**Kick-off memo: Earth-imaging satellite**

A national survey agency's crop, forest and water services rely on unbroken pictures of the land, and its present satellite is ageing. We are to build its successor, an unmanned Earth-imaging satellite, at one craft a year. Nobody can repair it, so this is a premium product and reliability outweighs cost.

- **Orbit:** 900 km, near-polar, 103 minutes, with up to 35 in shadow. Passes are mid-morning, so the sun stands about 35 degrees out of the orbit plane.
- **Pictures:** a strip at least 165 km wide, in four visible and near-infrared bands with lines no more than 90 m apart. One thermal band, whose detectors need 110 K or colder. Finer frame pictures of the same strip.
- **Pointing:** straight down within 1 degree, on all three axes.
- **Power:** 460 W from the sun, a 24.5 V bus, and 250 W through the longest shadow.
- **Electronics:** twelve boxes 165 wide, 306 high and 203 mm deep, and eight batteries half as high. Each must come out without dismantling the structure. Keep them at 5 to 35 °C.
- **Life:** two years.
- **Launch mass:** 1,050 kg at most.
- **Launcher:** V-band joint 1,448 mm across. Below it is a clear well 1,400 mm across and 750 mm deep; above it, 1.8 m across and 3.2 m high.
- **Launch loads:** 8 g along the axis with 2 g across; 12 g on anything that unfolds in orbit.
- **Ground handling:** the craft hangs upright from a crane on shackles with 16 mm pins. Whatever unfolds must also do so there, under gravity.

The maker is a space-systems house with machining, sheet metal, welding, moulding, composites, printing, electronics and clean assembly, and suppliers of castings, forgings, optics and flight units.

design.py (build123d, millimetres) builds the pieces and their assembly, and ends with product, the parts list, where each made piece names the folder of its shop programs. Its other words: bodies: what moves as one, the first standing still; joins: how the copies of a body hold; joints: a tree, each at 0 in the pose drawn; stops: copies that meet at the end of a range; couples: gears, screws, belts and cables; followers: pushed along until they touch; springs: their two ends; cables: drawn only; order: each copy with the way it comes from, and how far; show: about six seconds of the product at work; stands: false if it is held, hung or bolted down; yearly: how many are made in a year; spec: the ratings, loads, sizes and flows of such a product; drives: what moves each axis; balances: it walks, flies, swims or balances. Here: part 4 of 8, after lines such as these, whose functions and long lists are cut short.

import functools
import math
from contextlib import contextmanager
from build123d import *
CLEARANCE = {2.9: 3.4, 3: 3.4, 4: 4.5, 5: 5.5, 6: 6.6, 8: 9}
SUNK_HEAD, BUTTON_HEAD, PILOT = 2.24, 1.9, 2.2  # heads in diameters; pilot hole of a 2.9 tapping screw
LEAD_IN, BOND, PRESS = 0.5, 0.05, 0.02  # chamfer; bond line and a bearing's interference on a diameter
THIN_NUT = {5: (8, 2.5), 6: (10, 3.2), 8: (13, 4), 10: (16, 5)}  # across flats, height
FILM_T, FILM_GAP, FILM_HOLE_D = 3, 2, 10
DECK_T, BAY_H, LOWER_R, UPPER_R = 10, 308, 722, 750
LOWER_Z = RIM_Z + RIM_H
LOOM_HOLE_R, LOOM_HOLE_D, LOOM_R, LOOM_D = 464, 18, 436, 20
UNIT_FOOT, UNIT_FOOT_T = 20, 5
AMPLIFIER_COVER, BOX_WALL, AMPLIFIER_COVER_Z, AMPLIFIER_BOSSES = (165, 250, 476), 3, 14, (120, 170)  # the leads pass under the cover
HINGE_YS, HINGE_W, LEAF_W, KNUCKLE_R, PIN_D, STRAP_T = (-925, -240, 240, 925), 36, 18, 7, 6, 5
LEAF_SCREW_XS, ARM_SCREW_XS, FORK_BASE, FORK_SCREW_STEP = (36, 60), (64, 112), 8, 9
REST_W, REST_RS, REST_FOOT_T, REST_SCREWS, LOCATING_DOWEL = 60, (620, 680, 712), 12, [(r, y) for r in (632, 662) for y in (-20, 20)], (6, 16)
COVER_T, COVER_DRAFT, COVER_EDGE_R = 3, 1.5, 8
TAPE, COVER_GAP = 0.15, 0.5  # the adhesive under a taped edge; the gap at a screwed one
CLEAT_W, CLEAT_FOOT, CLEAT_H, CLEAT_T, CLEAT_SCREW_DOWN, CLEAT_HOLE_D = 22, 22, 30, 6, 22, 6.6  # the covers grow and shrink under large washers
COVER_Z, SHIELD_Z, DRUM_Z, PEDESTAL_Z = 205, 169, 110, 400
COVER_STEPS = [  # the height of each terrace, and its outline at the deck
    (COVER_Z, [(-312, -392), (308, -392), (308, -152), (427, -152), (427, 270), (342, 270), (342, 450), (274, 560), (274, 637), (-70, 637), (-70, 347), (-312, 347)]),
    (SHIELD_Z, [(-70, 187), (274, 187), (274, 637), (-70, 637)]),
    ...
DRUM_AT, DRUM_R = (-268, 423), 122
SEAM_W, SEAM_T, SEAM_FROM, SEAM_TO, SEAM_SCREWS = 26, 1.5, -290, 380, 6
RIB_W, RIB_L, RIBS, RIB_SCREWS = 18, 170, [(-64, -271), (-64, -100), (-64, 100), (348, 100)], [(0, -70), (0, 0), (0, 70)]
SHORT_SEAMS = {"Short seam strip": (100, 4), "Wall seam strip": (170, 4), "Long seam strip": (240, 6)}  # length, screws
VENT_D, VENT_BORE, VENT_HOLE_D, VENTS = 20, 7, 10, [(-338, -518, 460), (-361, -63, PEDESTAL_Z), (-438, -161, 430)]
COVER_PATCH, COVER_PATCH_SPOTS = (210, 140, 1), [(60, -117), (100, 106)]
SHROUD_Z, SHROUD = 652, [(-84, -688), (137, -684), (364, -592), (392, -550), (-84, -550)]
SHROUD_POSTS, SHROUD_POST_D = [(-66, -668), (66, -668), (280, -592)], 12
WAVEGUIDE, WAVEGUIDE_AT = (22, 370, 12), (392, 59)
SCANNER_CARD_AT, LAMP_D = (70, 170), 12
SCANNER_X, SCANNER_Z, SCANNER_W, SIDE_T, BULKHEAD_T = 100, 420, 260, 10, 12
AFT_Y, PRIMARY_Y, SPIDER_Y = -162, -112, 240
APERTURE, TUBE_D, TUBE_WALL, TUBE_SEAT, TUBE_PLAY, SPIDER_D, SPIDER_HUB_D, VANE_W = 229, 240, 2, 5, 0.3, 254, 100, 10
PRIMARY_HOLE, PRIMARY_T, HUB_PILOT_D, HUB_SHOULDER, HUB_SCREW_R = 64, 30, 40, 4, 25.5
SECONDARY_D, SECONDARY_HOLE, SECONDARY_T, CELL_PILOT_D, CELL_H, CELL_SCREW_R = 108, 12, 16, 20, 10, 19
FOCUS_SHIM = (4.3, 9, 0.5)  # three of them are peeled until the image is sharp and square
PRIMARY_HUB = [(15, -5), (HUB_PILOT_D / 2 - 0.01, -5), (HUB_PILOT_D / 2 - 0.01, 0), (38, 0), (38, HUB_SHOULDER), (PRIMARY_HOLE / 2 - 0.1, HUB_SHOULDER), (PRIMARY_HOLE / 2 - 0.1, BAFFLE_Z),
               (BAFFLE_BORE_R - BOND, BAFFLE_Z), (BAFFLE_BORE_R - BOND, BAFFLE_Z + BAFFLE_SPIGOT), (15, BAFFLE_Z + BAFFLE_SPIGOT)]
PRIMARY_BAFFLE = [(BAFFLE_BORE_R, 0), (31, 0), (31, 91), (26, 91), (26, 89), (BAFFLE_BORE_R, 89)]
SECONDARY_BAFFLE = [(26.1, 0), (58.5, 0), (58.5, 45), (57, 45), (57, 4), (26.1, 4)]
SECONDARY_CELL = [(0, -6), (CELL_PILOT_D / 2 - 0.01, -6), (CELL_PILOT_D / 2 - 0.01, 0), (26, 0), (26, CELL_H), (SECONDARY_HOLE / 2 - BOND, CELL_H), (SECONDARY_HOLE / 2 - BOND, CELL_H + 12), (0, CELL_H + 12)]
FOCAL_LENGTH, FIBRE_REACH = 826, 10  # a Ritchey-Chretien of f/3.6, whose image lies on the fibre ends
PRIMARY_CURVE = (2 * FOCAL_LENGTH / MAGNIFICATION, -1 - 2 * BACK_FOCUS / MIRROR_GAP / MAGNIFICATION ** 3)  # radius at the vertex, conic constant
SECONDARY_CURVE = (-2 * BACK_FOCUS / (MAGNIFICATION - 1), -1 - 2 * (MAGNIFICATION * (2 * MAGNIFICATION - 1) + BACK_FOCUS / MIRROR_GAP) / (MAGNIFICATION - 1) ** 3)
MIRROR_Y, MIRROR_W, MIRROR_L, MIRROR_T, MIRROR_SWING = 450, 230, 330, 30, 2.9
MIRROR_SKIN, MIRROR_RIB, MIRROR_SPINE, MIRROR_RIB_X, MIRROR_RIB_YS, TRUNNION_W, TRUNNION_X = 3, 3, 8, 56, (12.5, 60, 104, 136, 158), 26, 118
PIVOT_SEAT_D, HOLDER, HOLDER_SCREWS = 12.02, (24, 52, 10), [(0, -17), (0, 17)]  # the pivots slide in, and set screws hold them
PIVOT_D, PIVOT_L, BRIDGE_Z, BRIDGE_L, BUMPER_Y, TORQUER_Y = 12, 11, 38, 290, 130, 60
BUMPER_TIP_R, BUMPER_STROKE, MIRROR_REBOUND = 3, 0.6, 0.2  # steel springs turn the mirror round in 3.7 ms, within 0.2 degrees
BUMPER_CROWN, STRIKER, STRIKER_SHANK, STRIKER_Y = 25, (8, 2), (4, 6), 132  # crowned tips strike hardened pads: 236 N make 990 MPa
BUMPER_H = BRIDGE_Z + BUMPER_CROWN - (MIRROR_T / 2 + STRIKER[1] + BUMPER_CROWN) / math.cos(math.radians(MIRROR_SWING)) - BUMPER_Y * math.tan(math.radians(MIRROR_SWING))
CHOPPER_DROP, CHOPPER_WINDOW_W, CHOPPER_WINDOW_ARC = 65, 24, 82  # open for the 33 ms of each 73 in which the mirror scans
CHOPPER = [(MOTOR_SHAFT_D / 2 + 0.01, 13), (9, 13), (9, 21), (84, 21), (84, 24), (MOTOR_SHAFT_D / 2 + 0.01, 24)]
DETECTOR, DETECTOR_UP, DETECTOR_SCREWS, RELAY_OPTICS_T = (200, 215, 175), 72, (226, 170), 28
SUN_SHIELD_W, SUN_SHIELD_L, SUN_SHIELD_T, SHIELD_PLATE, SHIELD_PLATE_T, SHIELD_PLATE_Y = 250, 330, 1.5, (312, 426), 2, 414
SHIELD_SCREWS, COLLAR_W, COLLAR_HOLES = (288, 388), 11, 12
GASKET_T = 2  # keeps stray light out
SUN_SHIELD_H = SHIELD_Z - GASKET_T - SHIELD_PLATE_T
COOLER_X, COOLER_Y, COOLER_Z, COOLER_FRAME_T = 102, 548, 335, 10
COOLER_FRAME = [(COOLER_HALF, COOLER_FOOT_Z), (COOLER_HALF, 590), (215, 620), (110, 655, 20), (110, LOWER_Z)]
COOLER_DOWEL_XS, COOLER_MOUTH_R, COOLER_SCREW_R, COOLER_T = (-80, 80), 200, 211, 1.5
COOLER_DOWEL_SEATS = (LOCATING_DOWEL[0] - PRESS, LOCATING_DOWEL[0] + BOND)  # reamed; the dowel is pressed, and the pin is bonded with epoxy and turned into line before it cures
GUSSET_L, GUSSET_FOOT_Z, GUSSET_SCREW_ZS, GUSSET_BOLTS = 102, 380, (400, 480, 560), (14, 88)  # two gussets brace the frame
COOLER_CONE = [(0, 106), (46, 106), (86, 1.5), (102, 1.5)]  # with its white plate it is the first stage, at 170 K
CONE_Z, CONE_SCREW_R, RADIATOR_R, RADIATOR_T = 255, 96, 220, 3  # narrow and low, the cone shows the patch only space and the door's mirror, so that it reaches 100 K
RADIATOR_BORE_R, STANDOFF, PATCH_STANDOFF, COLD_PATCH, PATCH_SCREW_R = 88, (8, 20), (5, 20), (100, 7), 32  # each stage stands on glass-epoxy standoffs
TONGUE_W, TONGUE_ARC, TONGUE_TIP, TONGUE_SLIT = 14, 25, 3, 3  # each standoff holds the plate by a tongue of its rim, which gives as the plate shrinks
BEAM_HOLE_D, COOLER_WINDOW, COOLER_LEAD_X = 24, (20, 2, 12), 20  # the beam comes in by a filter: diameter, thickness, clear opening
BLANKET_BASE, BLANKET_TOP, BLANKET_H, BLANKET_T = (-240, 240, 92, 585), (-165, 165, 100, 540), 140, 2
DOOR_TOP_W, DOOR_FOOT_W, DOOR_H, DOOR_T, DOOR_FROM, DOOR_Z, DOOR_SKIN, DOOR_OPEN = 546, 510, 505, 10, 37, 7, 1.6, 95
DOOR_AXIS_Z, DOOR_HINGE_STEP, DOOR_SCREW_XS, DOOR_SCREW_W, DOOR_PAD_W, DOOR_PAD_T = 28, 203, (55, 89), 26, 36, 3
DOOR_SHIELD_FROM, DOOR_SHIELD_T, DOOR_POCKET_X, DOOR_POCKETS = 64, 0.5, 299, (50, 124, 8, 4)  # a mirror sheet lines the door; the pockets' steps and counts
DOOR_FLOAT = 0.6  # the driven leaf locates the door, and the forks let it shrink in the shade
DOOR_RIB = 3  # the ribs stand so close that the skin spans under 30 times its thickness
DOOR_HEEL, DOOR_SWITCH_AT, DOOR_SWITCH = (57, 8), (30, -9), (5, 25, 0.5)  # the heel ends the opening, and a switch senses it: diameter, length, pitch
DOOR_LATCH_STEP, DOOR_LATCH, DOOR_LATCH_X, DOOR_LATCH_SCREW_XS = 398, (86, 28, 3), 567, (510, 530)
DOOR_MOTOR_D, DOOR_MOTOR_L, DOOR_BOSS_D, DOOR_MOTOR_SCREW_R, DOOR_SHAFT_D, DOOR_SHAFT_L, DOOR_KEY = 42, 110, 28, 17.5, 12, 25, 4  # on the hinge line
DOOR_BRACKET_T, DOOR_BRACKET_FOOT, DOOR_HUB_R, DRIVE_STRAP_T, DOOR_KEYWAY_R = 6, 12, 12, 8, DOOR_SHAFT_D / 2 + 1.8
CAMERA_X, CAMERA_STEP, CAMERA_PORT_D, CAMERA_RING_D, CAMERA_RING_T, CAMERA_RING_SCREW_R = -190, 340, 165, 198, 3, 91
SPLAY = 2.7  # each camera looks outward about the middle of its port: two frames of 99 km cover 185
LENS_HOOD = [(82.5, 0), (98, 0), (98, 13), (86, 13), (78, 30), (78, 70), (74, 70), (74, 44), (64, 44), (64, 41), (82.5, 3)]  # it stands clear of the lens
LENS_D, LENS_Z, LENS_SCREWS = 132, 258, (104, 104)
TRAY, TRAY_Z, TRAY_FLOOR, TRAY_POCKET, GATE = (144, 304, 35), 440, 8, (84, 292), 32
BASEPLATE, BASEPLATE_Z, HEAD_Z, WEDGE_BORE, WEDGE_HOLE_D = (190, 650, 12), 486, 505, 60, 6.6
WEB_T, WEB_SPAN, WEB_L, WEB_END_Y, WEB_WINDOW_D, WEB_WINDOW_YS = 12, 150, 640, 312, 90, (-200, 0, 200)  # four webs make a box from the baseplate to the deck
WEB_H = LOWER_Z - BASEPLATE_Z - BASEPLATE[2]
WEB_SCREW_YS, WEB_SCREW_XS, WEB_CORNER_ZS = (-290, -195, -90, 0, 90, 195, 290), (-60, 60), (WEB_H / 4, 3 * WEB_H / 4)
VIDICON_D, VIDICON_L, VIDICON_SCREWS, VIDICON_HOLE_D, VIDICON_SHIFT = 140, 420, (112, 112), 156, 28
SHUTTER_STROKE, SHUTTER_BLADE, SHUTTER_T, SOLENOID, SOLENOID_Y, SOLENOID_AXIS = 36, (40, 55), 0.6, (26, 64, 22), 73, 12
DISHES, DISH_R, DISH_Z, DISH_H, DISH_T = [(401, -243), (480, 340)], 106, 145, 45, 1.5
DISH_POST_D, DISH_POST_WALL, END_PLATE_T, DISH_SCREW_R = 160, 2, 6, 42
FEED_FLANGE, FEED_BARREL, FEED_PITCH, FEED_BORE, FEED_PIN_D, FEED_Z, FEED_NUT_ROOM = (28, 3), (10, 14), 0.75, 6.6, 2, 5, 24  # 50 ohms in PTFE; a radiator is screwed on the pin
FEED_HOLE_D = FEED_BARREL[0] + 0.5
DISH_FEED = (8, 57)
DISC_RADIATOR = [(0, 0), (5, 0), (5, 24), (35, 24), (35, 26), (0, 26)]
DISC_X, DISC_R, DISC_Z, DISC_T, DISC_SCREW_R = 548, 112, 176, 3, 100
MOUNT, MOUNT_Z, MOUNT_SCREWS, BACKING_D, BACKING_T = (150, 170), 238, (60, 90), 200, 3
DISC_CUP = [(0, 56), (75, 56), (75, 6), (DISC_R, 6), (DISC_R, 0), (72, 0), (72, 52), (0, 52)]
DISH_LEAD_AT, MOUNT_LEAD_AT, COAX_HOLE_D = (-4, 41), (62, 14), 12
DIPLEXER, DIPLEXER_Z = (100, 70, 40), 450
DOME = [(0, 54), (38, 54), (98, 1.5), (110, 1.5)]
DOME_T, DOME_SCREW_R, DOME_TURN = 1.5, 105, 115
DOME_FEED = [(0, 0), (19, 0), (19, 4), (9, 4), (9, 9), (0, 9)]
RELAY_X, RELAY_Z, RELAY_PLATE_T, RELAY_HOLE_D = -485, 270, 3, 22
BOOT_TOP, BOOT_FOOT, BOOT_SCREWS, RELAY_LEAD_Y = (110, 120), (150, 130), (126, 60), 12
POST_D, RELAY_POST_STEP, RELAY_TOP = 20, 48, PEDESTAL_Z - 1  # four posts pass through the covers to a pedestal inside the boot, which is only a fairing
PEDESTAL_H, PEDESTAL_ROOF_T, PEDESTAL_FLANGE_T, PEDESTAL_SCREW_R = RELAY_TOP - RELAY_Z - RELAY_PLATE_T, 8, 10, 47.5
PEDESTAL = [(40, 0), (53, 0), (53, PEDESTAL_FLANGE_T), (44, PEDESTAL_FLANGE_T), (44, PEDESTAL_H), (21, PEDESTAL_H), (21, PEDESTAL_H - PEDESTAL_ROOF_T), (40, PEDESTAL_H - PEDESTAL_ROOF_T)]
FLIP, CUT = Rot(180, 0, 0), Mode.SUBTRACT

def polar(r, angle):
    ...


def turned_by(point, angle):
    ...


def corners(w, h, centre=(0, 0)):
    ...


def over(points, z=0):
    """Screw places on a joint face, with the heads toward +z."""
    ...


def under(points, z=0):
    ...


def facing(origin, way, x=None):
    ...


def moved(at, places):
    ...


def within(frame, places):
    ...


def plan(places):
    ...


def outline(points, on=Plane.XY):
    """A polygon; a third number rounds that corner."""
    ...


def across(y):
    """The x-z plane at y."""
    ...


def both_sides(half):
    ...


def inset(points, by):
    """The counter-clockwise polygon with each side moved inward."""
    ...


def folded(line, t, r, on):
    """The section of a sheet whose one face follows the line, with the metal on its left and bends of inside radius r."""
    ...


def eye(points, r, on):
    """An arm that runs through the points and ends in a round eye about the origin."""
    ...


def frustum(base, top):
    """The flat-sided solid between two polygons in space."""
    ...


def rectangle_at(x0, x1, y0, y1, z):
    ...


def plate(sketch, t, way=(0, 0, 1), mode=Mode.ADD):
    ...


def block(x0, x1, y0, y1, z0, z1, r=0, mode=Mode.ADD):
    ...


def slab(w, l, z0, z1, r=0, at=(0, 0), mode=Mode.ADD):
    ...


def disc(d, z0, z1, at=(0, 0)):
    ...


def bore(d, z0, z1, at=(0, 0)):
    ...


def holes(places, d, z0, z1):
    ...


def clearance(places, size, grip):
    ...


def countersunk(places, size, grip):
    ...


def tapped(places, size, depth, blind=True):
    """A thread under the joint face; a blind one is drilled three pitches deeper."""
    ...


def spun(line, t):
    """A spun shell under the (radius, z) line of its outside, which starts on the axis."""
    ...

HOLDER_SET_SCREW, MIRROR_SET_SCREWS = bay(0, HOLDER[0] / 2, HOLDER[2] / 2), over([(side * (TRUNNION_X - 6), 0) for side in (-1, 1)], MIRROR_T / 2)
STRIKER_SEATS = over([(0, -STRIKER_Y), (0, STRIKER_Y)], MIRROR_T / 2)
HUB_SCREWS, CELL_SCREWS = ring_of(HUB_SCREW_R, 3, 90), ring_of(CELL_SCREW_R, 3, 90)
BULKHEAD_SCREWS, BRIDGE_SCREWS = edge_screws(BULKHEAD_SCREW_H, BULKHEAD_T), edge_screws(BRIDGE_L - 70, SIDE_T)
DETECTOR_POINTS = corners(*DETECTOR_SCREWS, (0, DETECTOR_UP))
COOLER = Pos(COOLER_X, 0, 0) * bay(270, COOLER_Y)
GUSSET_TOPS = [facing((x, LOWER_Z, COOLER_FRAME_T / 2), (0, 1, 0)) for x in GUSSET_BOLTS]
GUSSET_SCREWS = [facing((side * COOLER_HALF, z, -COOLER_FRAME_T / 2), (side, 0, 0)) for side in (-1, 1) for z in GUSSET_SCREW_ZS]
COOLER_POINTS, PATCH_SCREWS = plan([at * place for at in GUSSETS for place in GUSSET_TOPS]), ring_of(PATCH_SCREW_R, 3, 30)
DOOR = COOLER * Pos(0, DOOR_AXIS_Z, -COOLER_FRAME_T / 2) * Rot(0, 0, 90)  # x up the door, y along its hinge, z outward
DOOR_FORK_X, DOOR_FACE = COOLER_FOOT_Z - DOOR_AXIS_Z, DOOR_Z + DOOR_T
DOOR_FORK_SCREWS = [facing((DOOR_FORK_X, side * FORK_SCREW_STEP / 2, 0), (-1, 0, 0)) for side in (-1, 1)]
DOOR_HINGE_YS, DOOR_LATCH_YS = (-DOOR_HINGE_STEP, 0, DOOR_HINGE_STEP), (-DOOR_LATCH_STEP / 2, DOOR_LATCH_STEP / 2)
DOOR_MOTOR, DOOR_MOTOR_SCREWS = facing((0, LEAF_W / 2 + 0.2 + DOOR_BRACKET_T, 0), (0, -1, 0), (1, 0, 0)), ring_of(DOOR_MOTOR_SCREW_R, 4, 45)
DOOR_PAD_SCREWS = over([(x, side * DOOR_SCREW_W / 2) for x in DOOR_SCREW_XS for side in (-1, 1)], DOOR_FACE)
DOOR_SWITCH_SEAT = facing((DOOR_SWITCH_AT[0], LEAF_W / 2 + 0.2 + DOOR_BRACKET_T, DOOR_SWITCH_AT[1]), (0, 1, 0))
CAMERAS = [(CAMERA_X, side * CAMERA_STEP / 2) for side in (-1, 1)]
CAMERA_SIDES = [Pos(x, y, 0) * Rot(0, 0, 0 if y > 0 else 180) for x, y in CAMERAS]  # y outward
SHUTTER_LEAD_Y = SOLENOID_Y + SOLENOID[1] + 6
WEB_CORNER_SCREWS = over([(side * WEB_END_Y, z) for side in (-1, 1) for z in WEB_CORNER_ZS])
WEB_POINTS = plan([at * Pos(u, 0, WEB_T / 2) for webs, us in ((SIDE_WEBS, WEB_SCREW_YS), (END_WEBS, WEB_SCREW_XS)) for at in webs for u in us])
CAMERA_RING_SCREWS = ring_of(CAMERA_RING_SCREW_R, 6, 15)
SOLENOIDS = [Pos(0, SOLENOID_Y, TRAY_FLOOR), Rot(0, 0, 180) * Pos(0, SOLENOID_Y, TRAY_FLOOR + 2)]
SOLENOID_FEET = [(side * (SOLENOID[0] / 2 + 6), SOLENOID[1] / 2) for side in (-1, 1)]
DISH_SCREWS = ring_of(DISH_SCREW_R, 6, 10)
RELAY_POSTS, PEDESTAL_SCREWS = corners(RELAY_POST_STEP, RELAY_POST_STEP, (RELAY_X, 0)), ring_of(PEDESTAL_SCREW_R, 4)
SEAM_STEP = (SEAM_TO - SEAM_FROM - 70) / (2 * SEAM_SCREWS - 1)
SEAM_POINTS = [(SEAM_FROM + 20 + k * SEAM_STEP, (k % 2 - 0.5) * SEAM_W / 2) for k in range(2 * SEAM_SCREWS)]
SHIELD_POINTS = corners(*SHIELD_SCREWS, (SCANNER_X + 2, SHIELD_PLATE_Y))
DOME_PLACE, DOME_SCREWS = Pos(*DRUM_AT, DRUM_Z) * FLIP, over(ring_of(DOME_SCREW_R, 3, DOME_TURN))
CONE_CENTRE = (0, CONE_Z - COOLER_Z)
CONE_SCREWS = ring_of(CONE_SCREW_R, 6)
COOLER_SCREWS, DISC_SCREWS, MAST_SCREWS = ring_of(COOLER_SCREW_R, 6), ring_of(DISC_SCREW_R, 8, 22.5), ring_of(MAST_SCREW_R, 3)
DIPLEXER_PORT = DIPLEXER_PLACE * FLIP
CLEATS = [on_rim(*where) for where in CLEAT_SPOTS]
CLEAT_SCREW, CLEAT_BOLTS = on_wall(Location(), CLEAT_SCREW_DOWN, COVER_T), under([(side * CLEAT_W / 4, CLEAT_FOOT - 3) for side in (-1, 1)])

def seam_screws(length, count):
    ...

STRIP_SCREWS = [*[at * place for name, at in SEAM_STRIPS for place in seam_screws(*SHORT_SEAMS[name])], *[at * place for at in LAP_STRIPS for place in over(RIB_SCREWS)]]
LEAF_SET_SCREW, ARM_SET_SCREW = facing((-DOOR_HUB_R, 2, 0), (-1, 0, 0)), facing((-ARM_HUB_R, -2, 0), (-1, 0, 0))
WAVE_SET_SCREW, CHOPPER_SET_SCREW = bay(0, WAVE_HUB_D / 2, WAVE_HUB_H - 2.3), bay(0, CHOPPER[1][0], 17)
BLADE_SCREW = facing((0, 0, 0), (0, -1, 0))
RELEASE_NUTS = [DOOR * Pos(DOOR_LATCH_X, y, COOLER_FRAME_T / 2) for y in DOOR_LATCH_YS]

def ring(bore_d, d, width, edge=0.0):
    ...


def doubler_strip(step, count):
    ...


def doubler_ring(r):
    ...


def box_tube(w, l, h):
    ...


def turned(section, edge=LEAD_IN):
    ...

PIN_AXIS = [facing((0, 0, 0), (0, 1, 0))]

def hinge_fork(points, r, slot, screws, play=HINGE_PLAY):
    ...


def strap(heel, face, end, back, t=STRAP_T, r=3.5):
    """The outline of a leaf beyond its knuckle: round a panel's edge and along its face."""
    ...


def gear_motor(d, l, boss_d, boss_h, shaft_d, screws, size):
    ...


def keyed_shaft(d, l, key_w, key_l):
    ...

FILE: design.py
def make_spider_bulkhead():
    with BuildPart() as wall:  # the tube alone carries it, so the frame's growth doesn't shift the focus
        disc(SPIDER_D, 0, BULKHEAD_T)
        bore(TUBE_D + TUBE_PLAY, BULKHEAD_T - TUBE_SEAT, BULKHEAD_T)
        with BuildSketch() as windows:
            Circle(APERTURE / 2)
            Circle(SPIDER_HUB_D / 2, mode=CUT)
            for turn in (45, 135):
                Rectangle(APERTURE + 2, VANE_W, rotation=turn, mode=CUT)
            fillet([v for v in windows.vertices() if abs(v.Y) > 1], 7)
        extrude(amount=BULKHEAD_T, mode=CUT)
        bore(CELL_PILOT_D + 0.02, 0, BULKHEAD_T)
        clearance(over(CELL_SCREWS), 4, BULKHEAD_T)
    return wall.part


def make_primary_hub():
    with BuildPart() as hub:
        turned(PRIMARY_HUB)
        tapped(under(HUB_SCREWS), 4, 11)
    return hub.part


def make_secondary_cell():
    with BuildPart() as cell:
        turned(SECONDARY_CELL)
        tapped(over(CELL_SCREWS, CELL_H), 4, CELL_H, False)
    return cell.part


def make_primary_baffle():
    with BuildPart() as baffle:
        turned(PRIMARY_BAFFLE, 0.3)
    return baffle.part


def make_secondary_baffle():
    with BuildPart() as baffle:
        turned(SECONDARY_BAFFLE, 0.3)
    return baffle.part


def make_focus_shim():
    return ring(*FOCUS_SHIM)


def make_telescope_tube():
    return ring(TUBE_D - 2 * TUBE_WALL, TUBE_D, SPIDER_Y - PRIMARY_Y - BULKHEAD_T + 2 * TUBE_SEAT)


def curved_mirror(d, hole, t, radius, conic):
    """A mirror whose face is a conic about its axis, t thick at the vertex."""
    radii = [hole / 2 + k * (d - hole) / 16 for k in range(9)]
    face = [(r, t + r * r / radius / (1 + math.sqrt(1 - (1 + conic) * (r / radius) ** 2))) for r in radii]
    slopes = [(1, r / radius / math.sqrt(1 - (1 + conic) * (r / radius) ** 2)) for r in (radii[0], radii[-1])]
    with BuildPart() as glass:
        with BuildSketch(Plane.XZ):
            with BuildLine():
                Polyline(face[0], (hole / 2, 0), (d / 2, 0), face[-1])
                Spline(*face, tangents=slopes)
            make_face()
        revolve(axis=Axis.Z)
    return glass.part


def make_primary_mirror():
    return curved_mirror(APERTURE, PRIMARY_HOLE, PRIMARY_T, *PRIMARY_CURVE)


def make_secondary_mirror():
    return curved_mirror(SECONDARY_D, SECONDARY_HOLE, SECONDARY_T, *SECONDARY_CURVE)


def make_detector_unit():
    w, h, l = DETECTOR
    with BuildPart() as unit:
        slab(w, h, 0, l, 6, (0, DETECTOR_UP))
        slab(DETECTOR_SCREWS[0] + 18, h, 0, UNIT_FOOT_T, 6, (0, DETECTOR_UP))
        disc(16, -FIBRE_REACH, 0)  # fibre ends
        block(-30, 30, CONE_Z - SCANNER_Z - 15, 15, l, l + RELAY_OPTICS_T, 15)  # relay mirrors, which bring the thermal band down to the cooler's axis
        clearance(over(DETECTOR_POINTS), 6, UNIT_FOOT_T)
    return unit.part


def make_calibration_lamp():
    return ring(0, LAMP_D + 0.2, 24)


def shutter_windows():
    with BuildSketch(Plane.XY.offset(CHOPPER[2][1])) as windows:
        for middle in (90, 270):
            SlotArc(Edge.make_three_point_arc(*[polar(CHOPPER_DROP, middle + k * CHOPPER_WINDOW_ARC / 2) for k in (-1, 0, 1)]), CHOPPER_WINDOW_W)
    return windows.sketch


def make_shutter_wheel():
    with BuildPart() as wheel:  # when shut, its bright back scatters the lamp into the fibres
        turned(CHOPPER)
        plate(shutter_windows(), CHOPPER[-1][1] - CHOPPER[2][1], mode=CUT)
        holes([CHOPPER_SET_SCREW], 3, -9, 1)
    return wheel.part


def make_scan_mirror():
    def edge(y):
        return (MIRROR_W / 2 - MIRROR_RIB) * math.sqrt(1 - (y / (MIRROR_L / 2 - MIRROR_RIB)) ** 2)

    pockets, half = [], MIRROR_RIB / 2
    for near, far in ((a + half, b - half) for a, b in zip(MIRROR_RIB_YS, MIRROR_RIB_YS[1:])):
        start = MIRROR_SPINE / 2
        if edge(far) > MIRROR_RIB_X + 20:
            pockets.append([(start, near), (MIRROR_RIB_X - half, near), (MIRROR_RIB_X - half, far), (start, far)])
            start = MIRROR_RIB_X + half
        pockets.append([(start, near), (edge(near), near), (edge(far), far), (start, far)])
    with BuildPart() as mirror_blank:
        with BuildSketch(Plane.XY.offset(-MIRROR_T / 2)):
            Ellipse(MIRROR_W / 2, MIRROR_L / 2)
            add(outline(both_sides([(TRUNNION_X - 12, -55), (TRUNNION_X, -TRUNNION_W / 2), (TRUNNION_X, TRUNNION_W / 2), (TRUNNION_X - 12, 55)])))
        extrude(amount=MIRROR_T)
        for i, j in corners(2, 2):
            for pocket in pockets:
                plate(outline([(i * x, j * y, 6) for x, y in pocket], Plane.XY.offset(MIRROR_SKIN - MIRROR_T / 2)), MIRROR_T, mode=CUT)
        holes([facing((side * TRUNNION_X, 0, 0), (side, 0, 0)) for side in (-1, 1)], PIVOT_SEAT_D, -PIVOT_L - 4, 0)
        holes(MIRROR_SET_SCREWS, 4, -MIRROR_T / 2, 0)
        holes(STRIKER_SEATS, STRIKER_SHANK[0] - PRESS, -STRIKER_SHANK[1] - 2, 0)
    return mirror_blank.part


def make_striker_pad():
    with BuildPart() as pad:
        turned([(0, -STRIKER_SHANK[1]), (STRIKER_SHANK[0] / 2, -STRIKER_SHANK[1]), (STRIKER_SHANK[0] / 2, 0), (STRIKER[0] / 2, 0), (STRIKER[0] / 2, STRIKER[1]), (0, STRIKER[1])], 0.3)
    return pad.part


def make_pivot_holder():
    w, l, t = HOLDER
    with BuildPart() as holder:
        slab(w, l, 0, t, 4)
        bore(PIVOT_SEAT_D, 0, t)
        tapped(over(HOLDER_SCREWS, t), 4, t, False)
        holes([HOLDER_SET_SCREW], 4, -w / 2, 0)
    return holder.part


def make_flex_pivot_housing():
    with BuildPart() as sleeve:
        disc(PIVOT_D, -0.5, SIDE_T)
        bore(PIVOT_D - 3.9, -0.5, SIDE_T - 2)
    return sleeve.part


def make_flex_pivot_core():
    with BuildPart() as core:
        disc(PIVOT_D, -PIVOT_L - 2, -0.6)
        disc(PIVOT_D - 4, -1, SIDE_T - 2.1)
    return core.part


def make_mirror_bridge():
    with BuildPart() as bridge:
        slab(SCANNER_W, BRIDGE_L, 0, SIDE_T)
        for side in (-1, 1):
            slab(64, 160, 0, SIDE_T, 16, (side * 72, 0), CUT)
        tapped(BRIDGE_SCREWS, 5, 12)
        tapped(over([(0, -BUMPER_Y), (0, BUMPER_Y)], SIDE_T), 4, SIDE_T, False)
    return bridge.part


def make_mirror_bumper():
    with BuildPart() as bumper:
        disc(15, 0, 13)
        disc(4, -8, 0)
        bore(10.1, 7 - BUMPER_STROKE, 9)
        bore(2 * BUMPER_TIP_R + 0.06, 9, 13)
    return bumper.part


def make_bumper_plunger():
    with BuildPart() as plunger:
        disc(10, 7, 9)
        disc(2 * BUMPER_TIP_R, 9, BUMPER_H)
        with Locations((0, 0, BUMPER_H - BUMPER_CROWN)):
            Sphere(BUMPER_CROWN, mode=Mode.INTERSECT)
    return plunger.part


def make_torquer_coil():
    with BuildPart() as coil:
        disc(44, 0, 16)
        bore(26, 2.5, 16)
    return coil.part


def make_torquer_magnet():
    return ring(0, 22, 16)


def make_scan_monitor():
    with BuildPart() as monitor:
        slab(40, 30, 0, 14, 3)
    return monitor.part


# ================================================================ cooler and door
def make_cooler_frame():
    t = COOLER_FRAME_T
    with BuildPart() as frame:
        plate(outline(both_sides(COOLER_FRAME), Plane.XY.offset(-t)), t)
        bore(2 * COOLER_MOUTH_R, -t, 0, (0, COOLER_Z))
        tapped(moved(Pos(0, COOLER_Z, 0), over(COOLER_SCREWS)), 4, t, False)
        tapped(within(COOLER, RELEASE_NUTS), 8, t, False)
        tapped(GUSSET_SCREWS, 5, 14)
        for x, d in zip(COOLER_DOWEL_XS, COOLER_DOWEL_SEATS):
            holes([facing((x, LOWER_Z, -t / 2), (0, 1, 0))], d, -LOCATING_DOWEL[1] + 4, 0)
        tapped(within(COOLER, [DOOR * Pos(0, y, 0) * at for y in DOOR_HINGE_YS for at in DOOR_FORK_SCREWS]), 4, 11)
    return frame.part


def make_cooler_gusset():
    t = COOLER_FRAME_T
    with BuildPart() as gusset:
        plate(outline([(0, GUSSET_FOOT_Z), (2 * t, GUSSET_FOOT_Z, 5), (GUSSET_L, LOWER_Z - 30, 10), (GUSSET_L, LOWER_Z), (0, LOWER_Z)]), t)
        clearance(over([(t / 2, z) for z in GUSSET_SCREW_ZS]), 5, t)
        tapped(GUSSET_TOPS, 5, 14)
    return gusset.part


def standoff(d, l, size, stud_l):
    with BuildPart() as leg:
        disc(d, 0, l)
        disc(size, -stud_l, 0)
        tapped(over([(0, 0)], l), size, 2 * size, False)
    return leg.part


def make_thermal_standoff():
    return standoff(*STANDOFF, 4, 6)


def make_patch_standoff():
    return standoff(*PATCH_STANDOFF, 3, 4.5)


def tongue_slits():
    r = RADIATOR_R - TONGUE_W - TONGUE_SLIT / 2
    with BuildSketch() as slits:
        for x, y in COOLER_SCREWS:
            screw = math.degrees(math.atan2(y, x))
            SlotArc(Edge.make_three_point_arc(*[polar(r, screw + turn) for turn in (-TONGUE_TIP, 0, TONGUE_ARC)]), TONGUE_SLIT)
            with Locations(Rot(0, 0, screw - TONGUE_TIP) * Pos(r, 0)):
                Rectangle(2 * TONGUE_W, TONGUE_SLIT, align=(Align.MIN, Align.CENTER))
    return slits.sketch


def make_cooler_radiator():
    with BuildPart() as radiator:
        disc(2 * RADIATOR_R, 0, RADIATOR_T)
        plate(tongue_slits(), RADIATOR_T, mode=CUT)
        bore(2 * RADIATOR_BORE_R, 0, RADIATOR_T, CONE_CENTRE)
        clearance(over(COOLER_SCREWS), 4, RADIATOR_T)
        tapped(moved(Pos(*CONE_CENTRE, RADIATOR_T), over(CONE_SCREWS)), 3, RADIATOR_T, False)
    return radiator.part


def make_radiator_blanket():
    with BuildPart() as blanket:
        disc(2 * RADIATOR_R, 0, FILM_T)
        bore(2 * (COOLER_CONE[-1][0] + FILM_GAP), 0, FILM_T, CONE_CENTRE)
        holes(over(COOLER_SCREWS), FILM_HOLE_D, 0, FILM_T)
    return blanket.part


def make_cooler_cone():
    with BuildPart() as cone:
        spun(COOLER_CONE, COOLER_T)
        clearance(over(CONE_SCREWS) + under([*PATCH_SCREWS, (-COOLER_LEAD_X, 0)], COOLER_CONE[0][1]), 3, COOLER_T)
        holes(over([(0, 0)], COOLER_CONE[0][1]), COOLER_WINDOW[2], -COOLER_T, 0)
    return cone.part


def make_cooler_window():
    return ring(0, *COOLER_WINDOW[:2])


def make_cold_patch():
    with BuildPart() as patch:
        disc(COLD_PATCH[0], -COLD_PATCH[1], 0)
        tapped(over(PATCH_SCREWS), 3, 6, False)
    return patch.part


def rounded_shell(solids, top, wall, edge_r):
    """The outside and the inside of a formed cover, whose open side lies at z = top."""
    with BuildPart() as form:
        for solid in solids:
            add(solid)
        fillet([e for e in form.edges() if abs(e.center().Z - top) > 0.5], edge_r)
    outside = form.part.solid()
    return outside, outside.offset_3d(None, -wall)


def formed(outside, inside, *keep):
    add(outside)
    add(inside, mode=CUT)
    block(*keep, mode=Mode.INTERSECT)


@functools.cache
def blanket_form():
    run_on = 30
    base = [a + (a - b) * run_on / BLANKET_H for a, b in zip(BLANKET_BASE, BLANKET_TOP)]
    return rounded_shell([frustum(rectangle_at(*base, -run_on), rectangle_at(*BLANKET_TOP, BLANKET_H))], -run_on, BLANKET_T, 16)

def make_cooler_blanket():
    with BuildPart() as blanket:
        formed(*blanket_form(), -UPPER_R, UPPER_R, -UPPER_R, UPPER_R, TAPE, BLANKET_H + 1)
        holes(over([(0, CONE_Z)], BLANKET_H), BEAM_HOLE_D, -BLANKET_T, 0)
        clearance(under([(-COOLER_LEAD_X, CONE_Z)], BLANKET_H), 4, BLANKET_T)
    return blanket.part


def door_outline(z):
    top = DOOR_FROM + DOOR_H
    return outline([(DOOR_FROM, -DOOR_FOOT_W / 2, 3), (top, -DOOR_TOP_W / 2, 6), (top, DOOR_TOP_W / 2, 6), (DOOR_FROM, DOOR_FOOT_W / 2, 3)], Plane.XY.offset(z))


def make_cooler_door():
    with BuildPart() as door:
        plate(door_outline(DOOR_Z), DOOR_T)
        with BuildSketch(Plane.XY.offset(DOOR_FACE - DOOR_SKIN)):  # pockets
            with Locations((DOOR_POCKET_X, 0)):
                with GridLocations(*DOOR_POCKETS):
                    RectangleRounded(DOOR_POCKETS[0] - DOOR_RIB, DOOR_POCKETS[1] - DOOR_RIB, 9)
            with Locations((69, -102), (69, 102)):
                RectangleRounded(DOOR_POCKETS[0] - DOOR_RIB, 156, 9)
        extrude(amount=-DOOR_T, mode=CUT)
        tapped([Pos(0, y, 0) * place for y in DOOR_HINGE_YS for place in DOOR_PAD_SCREWS], 4, DOOR_T, False)
        tapped(over([(x, y) for x in DOOR_LATCH_SCREW_XS for y in DOOR_LATCH_YS], DOOR_FACE), 4, DOOR_T, False)
    return door.part


def make_door_shield():
    with BuildPart() as shield:  # when the door is open it hides the Earth from the patch, and shows it space
        plate(door_outline(0), DOOR_SHIELD_T)
        block(0, DOOR_SHIELD_FROM, -DOOR_TOP_W, DOOR_TOP_W, 0, DOOR_SHIELD_T, mode=CUT)
        holes(moved(Pos(DOOR_POCKET_X, 0, 0), GridLocations(*DOOR_POCKETS).local_locations), 2, 0, DOOR_SHIELD_T)  # they vent the pockets
    return shield.part


def make_door_fork():
    return hinge_fork([(DOOR_FORK_X, -COOLER_FRAME_T / 2), (DOOR_FORK_X, COOLER_FRAME_T / 2)], KNUCKLE_R, (-20, DOOR_FORK_X - FORK_BASE), DOOR_FORK_SCREWS, DOOR_FLOAT)


def door_leaf(r, t):
    start, end = DOOR_SCREW_XS[0] - 8, DOOR_SCREW_XS[1] + 8
    plate(eye(strap(DOOR_FROM - 5, DOOR_FACE, end, 22, t, 4.5), r, across(-LEAF_W / 2)), LEAF_W, (0, 1, 0))
    block(start, end, -DOOR_PAD_W / 2, DOOR_PAD_W / 2, DOOR_FACE, DOOR_FACE + DOOR_PAD_T)
    clearance(DOOR_PAD_SCREWS, 4, DOOR_PAD_T)


def make_door_leaf():
    with BuildPart() as leaf:
        door_leaf(KNUCKLE_R, STRAP_T)
        holes(PIN_AXIS, PIN_D - 0.02, -LEAF_W, LEAF_W)
    return leaf.part


def make_door_drive_leaf():
    (reach, t), face = DOOR_HEEL, -COOLER_FRAME_T / 2
    heel = [(*turned_by(p, -DOOR_OPEN), r) for p, r in (((reach - 1, face - t), 3), ((reach, face), 0), ((reach - 17, face), 8))]  # it meets the foot of the motor's bracket
    with BuildPart() as leaf:
        door_leaf(DOOR_HUB_R, DRIVE_STRAP_T)
        plate(eye(heel, DOOR_HUB_R, across(-LEAF_W / 2)), LEAF_W, (0, 1, 0))
        holes(PIN_AXIS, DOOR_SHAFT_D + 0.02, -LEAF_W, LEAF_W)
        block(-DOOR_KEY / 2, DOOR_KEY / 2, -LEAF_W, LEAF_W, 0, DOOR_KEYWAY_R, mode=CUT)
        holes([LEAF_SET_SCREW], 4, -DOOR_HUB_R, 1)
    return leaf.part


def make_door_motor():
    return gear_motor(DOOR_MOTOR_D, DOOR_MOTOR_L, DOOR_BOSS_D, 2, DOOR_SHAFT_D, DOOR_MOTOR_SCREWS, 4)


def make_door_motor_shaft():
    return keyed_shaft(DOOR_SHAFT_D, DOOR_SHAFT_L, DOOR_KEY, 16)


def make_door_motor_bracket():
    half, face = COOLER_FRAME_T / 2, LEAF_W / 2 + 0.2
    with BuildPart() as bracket:
        plate(eye([(DOOR_FORK_X, -half), (DOOR_FORK_X, half), (32, half, 8)], DOOR_MOTOR_D / 2 + 3, across(face)), DOOR_BRACKET_T, (0, 1, 0))
        block(DOOR_FORK_X - DOOR_BRACKET_FOOT, DOOR_FORK_X, -LEAF_W / 2, face, -half, half)
        holes([DOOR_MOTOR], DOOR_BOSS_D + 0.1, 0, 2.3)
        holes([DOOR_MOTOR], DOOR_SHAFT_D + 8, 0, DOOR_BRACKET_T)
        countersunk(moved(DOOR_MOTOR, over(DOOR_MOTOR_SCREWS)), 4, DOOR_BRACKET_T)
        clearance(DOOR_FORK_SCREWS, 4, DOOR_BRACKET_FOOT)
        tapped([DOOR_SWITCH_SEAT], DOOR_SWITCH[0], DOOR_BRACKET_T, False)
    return bracket.part


def make_door_switch():
    return ring(0, *DOOR_SWITCH[:2], 0.3)


def make_door_latch():
    l, w, t = DOOR_LATCH
    with BuildPart() as latch:
        block(DOOR_LATCH_X + w / 2 - l, DOOR_LATCH_X + w / 2, -w / 2, w / 2, 0, t, 8)
        clearance(over([(DOOR_LATCH_X, 0)]), 6, t)
        clearance(over([(x, 0) for x in DOOR_LATCH_SCREW_XS]), 4, t)
    return latch.part


def make_release_nut():
    top = DOOR_FACE - COOLER_FRAME_T / 2 - THIN_NUT[6][1] - 0.2
    with BuildPart() as nut:
        disc(20, 0, top)
        disc(8, -9, 0)
        bore(7.5, 1.5, top)
    return nut.part


# ================================================================ cameras
def on_axis(z):
    """Where a camera's axis passes a height, in the frame of its side."""
    return Pos(0, (COVER_Z - z) * math.tan(math.radians(SPLAY)), z)


def camera_holes(at, depth):
    holes([at], WEDGE_BORE, -depth, depth)
    holes(moved(at, over(corners(*VIDICON_SCREWS))), WEDGE_HOLE_D, -depth, depth)


def make_camera_baseplate():
    t = BASEPLATE[2]
    with BuildPart() as base:
        slab(*BASEPLATE[:2], 0, t, 20)
        slab(120, 110, 0, t, 20, mode=CUT)
        clearance(moved(Pos(-CAMERA_X, 0, 0), over(WEB_POINTS)), 6, t)
        for at in within(Pos(CAMERA_X, 0, BASEPLATE_Z), [side * on_axis(BASEPLATE_Z + t / 2) for side in CAMERA_SIDES]):
            camera_holes(at, t)
            holes([at * Pos(0, SHUTTER_LEAD_Y, 0)], 10, -t, t)
    return base.part


def wedge(points, t):
    """A plate that is t thick at its middle and rises toward +y by the cameras' splay."""
    plate(outline(points), 2 * t + 2)
    split(bisect_by=Plane(Pos(0, 0, t) * Rot(SPLAY, 0, 0)), keep=Keep.BOTTOM)
    camera_holes(Location(), 2 * t)


def wedge_t(z, along_axis):
    """The room between a face of the baseplate and a face that is square to the camera's axis."""
    lean = math.cos(math.radians(SPLAY))
    return abs(along_axis - COVER_Z - (z - COVER_Z) / lean) / lean


def make_tray_wedge():
    w, l, h = TRAY
    end = TRAY_POCKET[0] / 2 + 6
    with BuildPart() as lid:  # it closes the shutter's tray too
        wedge(both_sides([(end, -l / 2, 12), (w / 2, -l / 4, 12), (w / 2, l / 4, 12), (end, l / 2, 12)]), wedge_t(BASEPLATE_Z, TRAY_Z + h))
        holes(over([(0, -SHUTTER_LEAD_Y), (0, SHUTTER_LEAD_Y)]), 7, 0, h)
    return lid.part


def make_head_wedge():
    with BuildPart() as seat:
        wedge([(x, y, 10) for x, y, _ in rectangle_at(*[side * (step / 2 + 10) for step in VIDICON_SCREWS for side in (-1, 1)], 0)], wedge_t(BASEPLATE_Z + BASEPLATE[2], HEAD_Z))
    return seat.part


def camera_web(length, screws):
    slab(length, WEB_H, 0, WEB_T, 0, (0, WEB_H / 2))
    tapped([facing((u, z, WEB_T / 2), (0, way, 0)) for u in screws for z, way in ((0, -1), (WEB_H, 1))], 6, 17)


def make_camera_side_web():
    with BuildPart() as web:
        camera_web(WEB_L, WEB_SCREW_YS)
        holes(over([(y, WEB_H / 2) for y in WEB_WINDOW_YS]), WEB_WINDOW_D, 0, WEB_T)
        clearance(WEB_CORNER_SCREWS, 6, WEB_T)
    return web.part


def make_camera_end_web():
    with BuildPart() as web:
        camera_web(WEB_SPAN, WEB_SCREW_XS)
        tapped([facing((side * WEB_SPAN / 2, z, WEB_T / 2), (side, 0, 0)) for side in (-1, 1) for z in WEB_CORNER_ZS], 6, 15)
    return web.part


def make_shutter_tray():
    w, l, h = TRAY
    with BuildPart() as tray:
        slab(w, l - 70, 0, h, 12)
        slab(TRAY_POCKET[0] + 12, l, 0, h, 12)
        fillet([e for e in tray.edges().filter_by(Axis.Z) if abs(abs(e.center().Y) - l / 2 + 35) < 0.1 and abs(e.center().X) < w / 2 - 20], 9)
        slab(*TRAY_POCKET, TRAY_FLOOR + 2, h, 9, mode=CUT)
        block(-TRAY_POCKET[0] / 2, TRAY_POCKET[0] / 2, 10 - SOLENOID_Y, TRAY_POCKET[1] / 2, TRAY_FLOOR, h, 9, CUT)  # the first blade runs lower
        slab(GATE, GATE, 0, h, 5.5, mode=CUT)
        tapped(over(corners(*VIDICON_SCREWS), h), 5, 13)
        tapped(under(corners(*LENS_SCREWS)), 4, 11)
        for at in SOLENOIDS:
            tapped(moved(at, over(SOLENOID_FEET)), 3, at.position.Z, False)
    return tray.part


def make_shutter_blade():
    w, l = SHUTTER_BLADE
    drop = SOLENOID_AXIS - 1
    with BuildPart() as blade:
        plate(folded([(-l, -drop), (0, -drop), (0, 7)], SHUTTER_T, 2.5, Plane.YZ.offset(-w / 2)), w, (1, 0, 0))
        clearance([BLADE_SCREW], 3, SHUTTER_T)
    return blade.part


def make_shutter_solenoid():
    w, l, h = SOLENOID
    with BuildPart() as body:
        block(-w / 2, w / 2, 0, l, 0, h)
        slab(w + 22, 14, 0, 3, 2, (0, l / 2))
        block(-4.05, 4.05, 0, 4, SOLENOID_AXIS - 4.05, SOLENOID_AXIS + 4.05, mode=CUT)
        block(-6.05, 6.05, 4, l - 4, SOLENOID_AXIS - 6.05, h, mode=CUT)
        clearance(over(SOLENOID_FEET), 3, 3)
    return body.part


def make_shutter_plunger():
    with BuildPart() as plunger:
        block(-4, 4, 0, SHUTTER_STROKE + 6, -4, 4)
        block(-6, 6, SHUTTER_STROKE + 6, SOLENOID[1] - 2, -6, 6)
        tapped([BLADE_SCREW], 3, 8, False)
    return plunger.part


def make_camera_head():
    with BuildPart() as head:
        disc(VIDICON_D, 0, VIDICON_L)
        slab(VIDICON_SCREWS[0] + 20, VIDICON_SCREWS[1] + 20, 0, UNIT_FOOT_T, 10)
        disc(51, TRAY_Z + TRAY[2] - HEAD_Z + 1, 0)
        clearance(over(corners(*VIDICON_SCREWS)), 5, UNIT_FOOT_T)
    return head.part


def make_camera_lens():
    l = TRAY_Z - LENS_Z
    with BuildPart() as lens:
        disc(LENS_D, 0, l)
        slab(LENS_SCREWS[0] + 18, LENS_SCREWS[1] + 18, l - UNIT_FOOT_T, l, 9)
        bore(LENS_D - 16, 0, 6)
        clearance(under(corners(*LENS_SCREWS), l), 4, UNIT_FOOT_T)
    return lens.part


def make_lens_hood():
    with BuildPart() as hood:
        turned(LENS_HOOD)
        tapped(under(CAMERA_RING_SCREWS), 3, LENS_HOOD[2][1], False)
    return hood.part


def make_camera_port_ring():
    with BuildPart() as port:
        disc(CAMERA_RING_D, 0, CAMERA_RING_T)
        bore(CAMERA_PORT_D, 0, CAMERA_RING_T)
        clearance(over(CAMERA_RING_SCREWS), 3, CAMERA_RING_T)
    return port.part


# ================================================================ underside covers
FORM_TOP = LOWER_Z + 70  # the forms run on past the trim line


def terrace(z, points):
    slope = math.tan(math.radians(COVER_DRAFT))
    return frustum(*[[(*p, h) for p in inset(points, (LOWER_Z - h) * slope)] for h in (FORM_TOP, z)])


@functools.cache
def cover_form():
    height = FORM_TOP - DRUM_Z
    drum = Solid.make_cone(DRUM_R, DRUM_R + height * math.tan(math.radians(COVER_DRAFT)), height, Plane((*DRUM_AT, DRUM_Z), x_dir=(-1, 2, 0), z_dir=(0, 0, 1)))
    return rounded_shell([*[terrace(*step) for step in COVER_STEPS], drum], FORM_TOP, COVER_T, COVER_EDGE_R)


def cover_half(side):
    formed(*cover_form(), -UPPER_R, UPPER_R, *sorted((side * COVER_GAP, side * UPPER_R)), 0, LOWER_Z - COVER_GAP)
    camera = CAMERAS[side > 0]
    bore(CAMERA_PORT_D + 1, COVER_Z, COVER_Z + COVER_T, camera)
    clearance(moved(Pos(*camera, COVER_Z), over(CAMERA_RING_SCREWS)), 3, COVER_T)
    holes(over([p for p in RELAY_POSTS if p[1] * side > 0], PEDESTAL_Z), POST_D + 2, 0, COVER_T)
    clearance(over([p for p in SEAM_POINTS if p[1] * side > 0], COVER_Z), 3, COVER_T)
    holes([at * CLEAT_SCREW for at in CLEATS if at.position.Y * side > 0], CLEAT_HOLE_D, -1, COVER_T + 1)
    holes([at for at in STRIP_SCREWS if at.position.Y * side > 0], PILOT, -COVER_T - 1, 1)


def make_front_cover():
    with BuildPart() as cover:
        cover_half(-1)
        holes([Pos(*vent) for vent in VENTS], VENT_HOLE_D, 0, COVER_T)
        for x, d in ((0, BEAM_HOLE_D), (COOLER_LEAD_X, CLEARANCE[4])):  # for the thermal band's beam and lead
            holes([facing((COOLER_X + x, COVER_STEPS[0][1][0][1], CONE_Z), (0, 1, 0))], d, 0, 18)
    return cover.part


def shield_oval(grow, z):
    with BuildSketch(Plane.XY.offset(z)) as oval:
        SlotOverall(SUN_SHIELD_L + 2 * grow, SUN_SHIELD_W + 2 * grow, rotation=90)
    return oval.sketch


def make_rear_cover():
    with BuildPart() as cover:
        cover_half(1)
        plate(Pos(SCANNER_X, MIRROR_Y) * shield_oval(-4, SHIELD_Z), COVER_T, mode=CUT)
        clearance(over(SHIELD_POINTS, SHIELD_Z) + over(plan(moved(DOME_PLACE, DOME_SCREWS)), DRUM_Z), 3, COVER_T)
        bore(12, DRUM_Z, DRUM_Z + COVER_T, DRUM_AT)
        bore(8, PEDESTAL_Z, PEDESTAL_Z + COVER_T, (RELAY_X, RELAY_LEAD_Y))
    return cover.part


@functools.cache
def shroud_form():
    return rounded_shell([terrace(SHROUD_Z, SHROUD)], FORM_TOP, BLANKET_T, COVER_EDGE_R)


def make_cooler_shroud():
    with BuildPart() as shroud:
        formed(*shroud_form(), -UPPER_R, UPPER_R, -UPPER_R, 0, 0, LOWER_Z - COVER_GAP)
        clearance(under(SHROUD_POSTS[:2], SHROUD_Z + BLANKET_T), 4, BLANKET_T)
        holes(over(SHROUD_POSTS[2:], SHROUD_Z), CLEAT_HOLE_D, 0, BLANKET_T)
    return shroud.part


def make_shroud_post():
    length = LOWER_Z - SHROUD_Z - BLANKET_T
    with BuildPart() as rod:
        disc(SHROUD_POST_D, 0, length)
        tapped(over([(0, 0)], length), 4, length, False)
    return rod.part


def make_cover_cleat():
    face = [COVER_T / math.cos(math.radians(COVER_DRAFT)) + down * math.tan(math.radians(COVER_DRAFT)) for down in (0, CLEAT_H)]
    back, heel = COVER_T + CLEAT_T + 1, COVER_T + CLEAT_FOOT
    with BuildPart() as cleat:
        plate(outline([(face[0], 0), (face[1], -CLEAT_H, 2), (back, -CLEAT_H), (back, -UNIT_FOOT_T, 3.5), (heel, -UNIT_FOOT_T), (heel, 0)], Plane.YZ.offset(-CLEAT_W / 2)), CLEAT_W, (1, 0, 0))
        clearance(CLEAT_BOLTS, 4, UNIT_FOOT_T)
        tapped([CLEAT_SCREW], 4, CLEAT_T + 1, False)
    return cleat.part


def make_vent_ring():
    spigot = VENT_HOLE_D / 2 - BOND
    with BuildPart() as eyelet:
        turned([(VENT_BORE / 2, -COVER_T), (spigot, -COVER_T), (spigot, 0), (VENT_D / 2, 0), (VENT_D / 2, SEAM_T), (VENT_BORE / 2, SEAM_T)], 0.3)
    return eyelet.part


def make_cover_patch():
    with BuildPart() as patch:
        slab(*COVER_PATCH[:2], 0, COVER_PATCH[2], 20)
    return patch.part


def make_seam_doubler():
    return doubler_strip(2 * SEAM_STEP, SEAM_SCREWS)


def make_shield_doubler():
    return doubler_strip(SHIELD_SCREWS[1], 2)


def make_dome_doubler():
    return doubler_ring(DOME_SCREW_R)


def make_seam_strip():
    with BuildPart() as strip:
        block(SEAM_FROM, SEAM_TO, -SEAM_W / 2, SEAM_W / 2, 0, SEAM_T, 3)
        clearance(over(SEAM_POINTS), 3, SEAM_T)
    return strip.part


def make_lap_strip():
    with BuildPart() as strip:
        slab(RIB_W, RIB_L, 0, SEAM_T, 3)
        clearance(over(RIB_SCREWS), 2.9, SEAM_T)
    return strip.part


def seam_strip(length, count):
    with BuildPart() as strip:
        slab(length, SEAM_W, 0, SEAM_T, 3)
        clearance(seam_screws(length, count), 2.9, SEAM_T)
    return strip.part


def make_short_seam_strip():
    return seam_strip(*SHORT_SEAMS["Short seam strip"])


def make_wall_seam_strip():
    return seam_strip(*SHORT_SEAMS["Wall seam strip"])


def make_long_seam_strip():
    return seam_strip(*SHORT_SEAMS["Long seam strip"])


def make_waveguide():
    w, l, h = WAVEGUIDE
    with BuildPart() as guide:
        with BuildSketch(across(-l / 2)):
            RectangleRounded(w, h, 2)
            RectangleRounded(w - 3, h - 3, 0.5, mode=CUT)
        extrude(amount=-l)
    return guide.part


def make_sun_shield():
    with BuildPart() as shield:
        plate(shield_oval(0, 0), SUN_SHIELD_H)
        plate(shield_oval(-SUN_SHIELD_T, 0), SHIELD_Z, mode=CUT)
    return shield.part


def shield_base(t):
    with BuildPart() as base:
        slab(*SHIELD_PLATE, 0, t, 6, (2, SHIELD_PLATE_Y - MIRROR_Y))
        plate(shield_oval(-SUN_SHIELD_T, 0), t, mode=CUT)
        clearance(within(Pos(SCANNER_X, MIRROR_Y), over(SHIELD_POINTS)), 3, t)
    return base.part


def make_shield_plate():
    return shield_base(SHIELD_PLATE_T)


def make_shield_gasket():
    return shield_base(GASKET_T)


def make_shield_collar():
    offset = (SUN_SHIELD_L - SUN_SHIELD_W) / 2
    half = [(x, y + offset) for x, y in (polar((SUN_SHIELD_W + COLLAR_W) / 2, k * 180 / (COLLAR_HOLES - 1)) for k in range(COLLAR_HOLES))]
    with BuildPart() as collar:
        plate(shield_oval(COLLAR_W, 0), SUN_SHIELD_T)
        plate(shield_oval(0.3, 0), SUN_SHIELD_T, mode=CUT)
        holes(over([*half, *[(x, -y) for x, y in half]]), 4, 0, SUN_SHIELD_T)  # for plug welds
    return collar.part


# ================================================================ antennas
DISH = [(0, DISH_H), (DISH_R, DISH_H), (DISH_R, 0)]


def make_wideband_dish():
    with BuildPart() as dish:
        spun(DISH, DISH_T)
        clearance(under(DISH_SCREWS, DISH_H), 5, DISH_T)
        holes(under([(0, 0)], DISH_H), FEED_HOLE_D, 0, DISH_T)
    return dish.part


def make_feed_socket():
    with BuildPart() as socket:
        disc(FEED_FLANGE[0], 0, FEED_FLANGE[1])
        disc(FEED_BARREL[0], -FEED_BARREL[1], 0)
        bore(FEED_BORE, -FEED_BARREL[1], FEED_FLANGE[1])
    return socket.part


def make_feed_insulator():
    with BuildPart() as insulator:
        disc(FEED_BORE, -FEED_BARREL[1], FEED_Z)
        bore(FEED_PIN_D, -FEED_BARREL[1], FEED_Z)
    return insulator.part


def make_feed_pin():
    with BuildPart() as pin:
        disc(FEED_PIN_D, -FEED_BARREL[1], FEED_Z)
        disc(3, FEED_Z, FEED_Z + 6)
    return pin.part


def make_dish_feed():
    with BuildPart() as feed:
        disc(DISH_FEED[0], 0, DISH_FEED[1])
        tapped(under([(0, 0)]), 3, 8)
    return feed.part


def make_dish_post():
    return ring(DISH_POST_D - 2 * DISH_POST_WALL, DISH_POST_D, LOWER_Z - DISH_Z - DISH_H - 2 * END_PLATE_T)


def make_dish_post_end():
    with BuildPart() as end:
        disc(DISH_POST_D, 0, END_PLATE_T)
        bore(FEED_NUT_ROOM, 0, END_PLATE_T)
        bore(COAX_HOLE_D, 0, END_PLATE_T, DISH_LEAD_AT)
        tapped(over(DISH_SCREWS, END_PLATE_T), 5, END_PLATE_T, False)
    return end.part


def make_antenna_mount():
    with BuildPart() as mount:
        box_tube(*MOUNT, LOWER_Z - MOUNT_Z - 2 * END_PLATE_T)
        holes(within(Pos(DISC_X, 0, MOUNT_Z + END_PLATE_T), [DIPLEXER_PORT]), LOOM_HOLE_D, 0, BOX_WALL)
    return mount.part


def make_antenna_mount_end():
    with BuildPart() as end:
        slab(*MOUNT, 0, END_PLATE_T, 2 * BOX_WALL)
        bore(FEED_NUT_ROOM, 0, END_PLATE_T)
        bore(COAX_HOLE_D, 0, END_PLATE_T, MOUNT_LEAD_AT)
        tapped(over(corners(*MOUNT_SCREWS), END_PLATE_T), 5, END_PLATE_T, False)
    return end.part


def make_diplexer():
    with BuildPart() as filter_box:
        slab(*DIPLEXER[:2], 0, DIPLEXER[2], 8)
        chamfer(filter_box.edges().group_by(Axis.Z)[-1], 5)
    return filter_box.part


def make_disc_antenna_cup():
    floor, top = DISC_CUP[-1][1], DISC_CUP[0][1]
    with BuildPart() as cup:
        turned(DISC_CUP)
        clearance(over(corners(*MOUNT_SCREWS), floor), 5, top - floor)
        bore(FEED_HOLE_D, floor, top)
        tapped(under(DISC_SCREWS), 3, DISC_CUP[2][1], False)
    return cup.part


def make_backing_disc():
    with BuildPart() as backing:
        disc(BACKING_D, 0, BACKING_T)
        bore(FEED_NUT_ROOM, 0, BACKING_T)
        clearance(over(corners(*MOUNT_SCREWS)), 5, BACKING_T)
    return backing.part


def make_disc_radiator():
    with BuildPart() as radiator:
        turned(DISC_RADIATOR)
        tapped(under([(0, 0)]), 3, 8)
    return radiator.part


def make_radome_disc():
    with BuildPart() as radome:
        disc(2 * DISC_R, 0, DISC_T)
        clearance(over(DISC_SCREWS), 3, DISC_T)
    return radome.part


def make_antenna_dome():
    with BuildPart() as dome:
        spun(DOME, DOME_T)
        clearance(DOME_SCREWS, 3, DOME_T)
        holes(over([(0, 0)], DOME[0][1]), FEED_HOLE_D, -DOME_T, 0)
    return dome.part


def make_dome_feed():
    with BuildPart() as feed:
        turned(DOME_FEED)
        tapped(under([(0, 0)]), 3, DOME_FEED[-1][1], False)
    return feed.part


def make_relay_post():
    length = LOWER_Z - RELAY_TOP
    with BuildPart() as rod:
        disc(POST_D, 0, length)
        tapped(over([(0, 0)], length) + under([(0, 0)]), 5, 14)
    return rod.part

def make_relay_pedestal():
    with BuildPart() as pedestal:
        turned(PEDESTAL)
        clearance(under(corners(RELAY_POST_STEP, RELAY_POST_STEP), PEDESTAL_H), 5, PEDESTAL_ROOF_T)
        tapped(under(PEDESTAL_SCREWS), 5, PEDESTAL_FLANGE_T, False)
    return pedestal.part


def make_relay_boot():
    def boot(wall, z0, z1):
        return frustum(*[rectangle_at(wall - w / 2, w / 2 - wall, wall - l / 2, l / 2 - wall, z) for (w, l), z in ((BOOT_FOOT, z0), (BOOT_TOP, z1))])

    with BuildPart() as fairing:
        add(boot(0, 0, PEDESTAL_H))
        fillet([e for e in fairing.edges() if 1 < e.center().Z < PEDESTAL_H - 1], 6)
        add(boot(5, 8, PEDESTAL_H - 3), mode=CUT)
        slab(2 * PEDESTAL[1][0] + 2, 2 * PEDESTAL[1][0] + 2, 0, 8, 8, mode=CUT)
        bore(2 * PEDESTAL[3][0] + 2, 0, PEDESTAL_H)
        holes(over(corners(*BOOT_SCREWS)), PILOT, 0, 8)
    return fairing.part
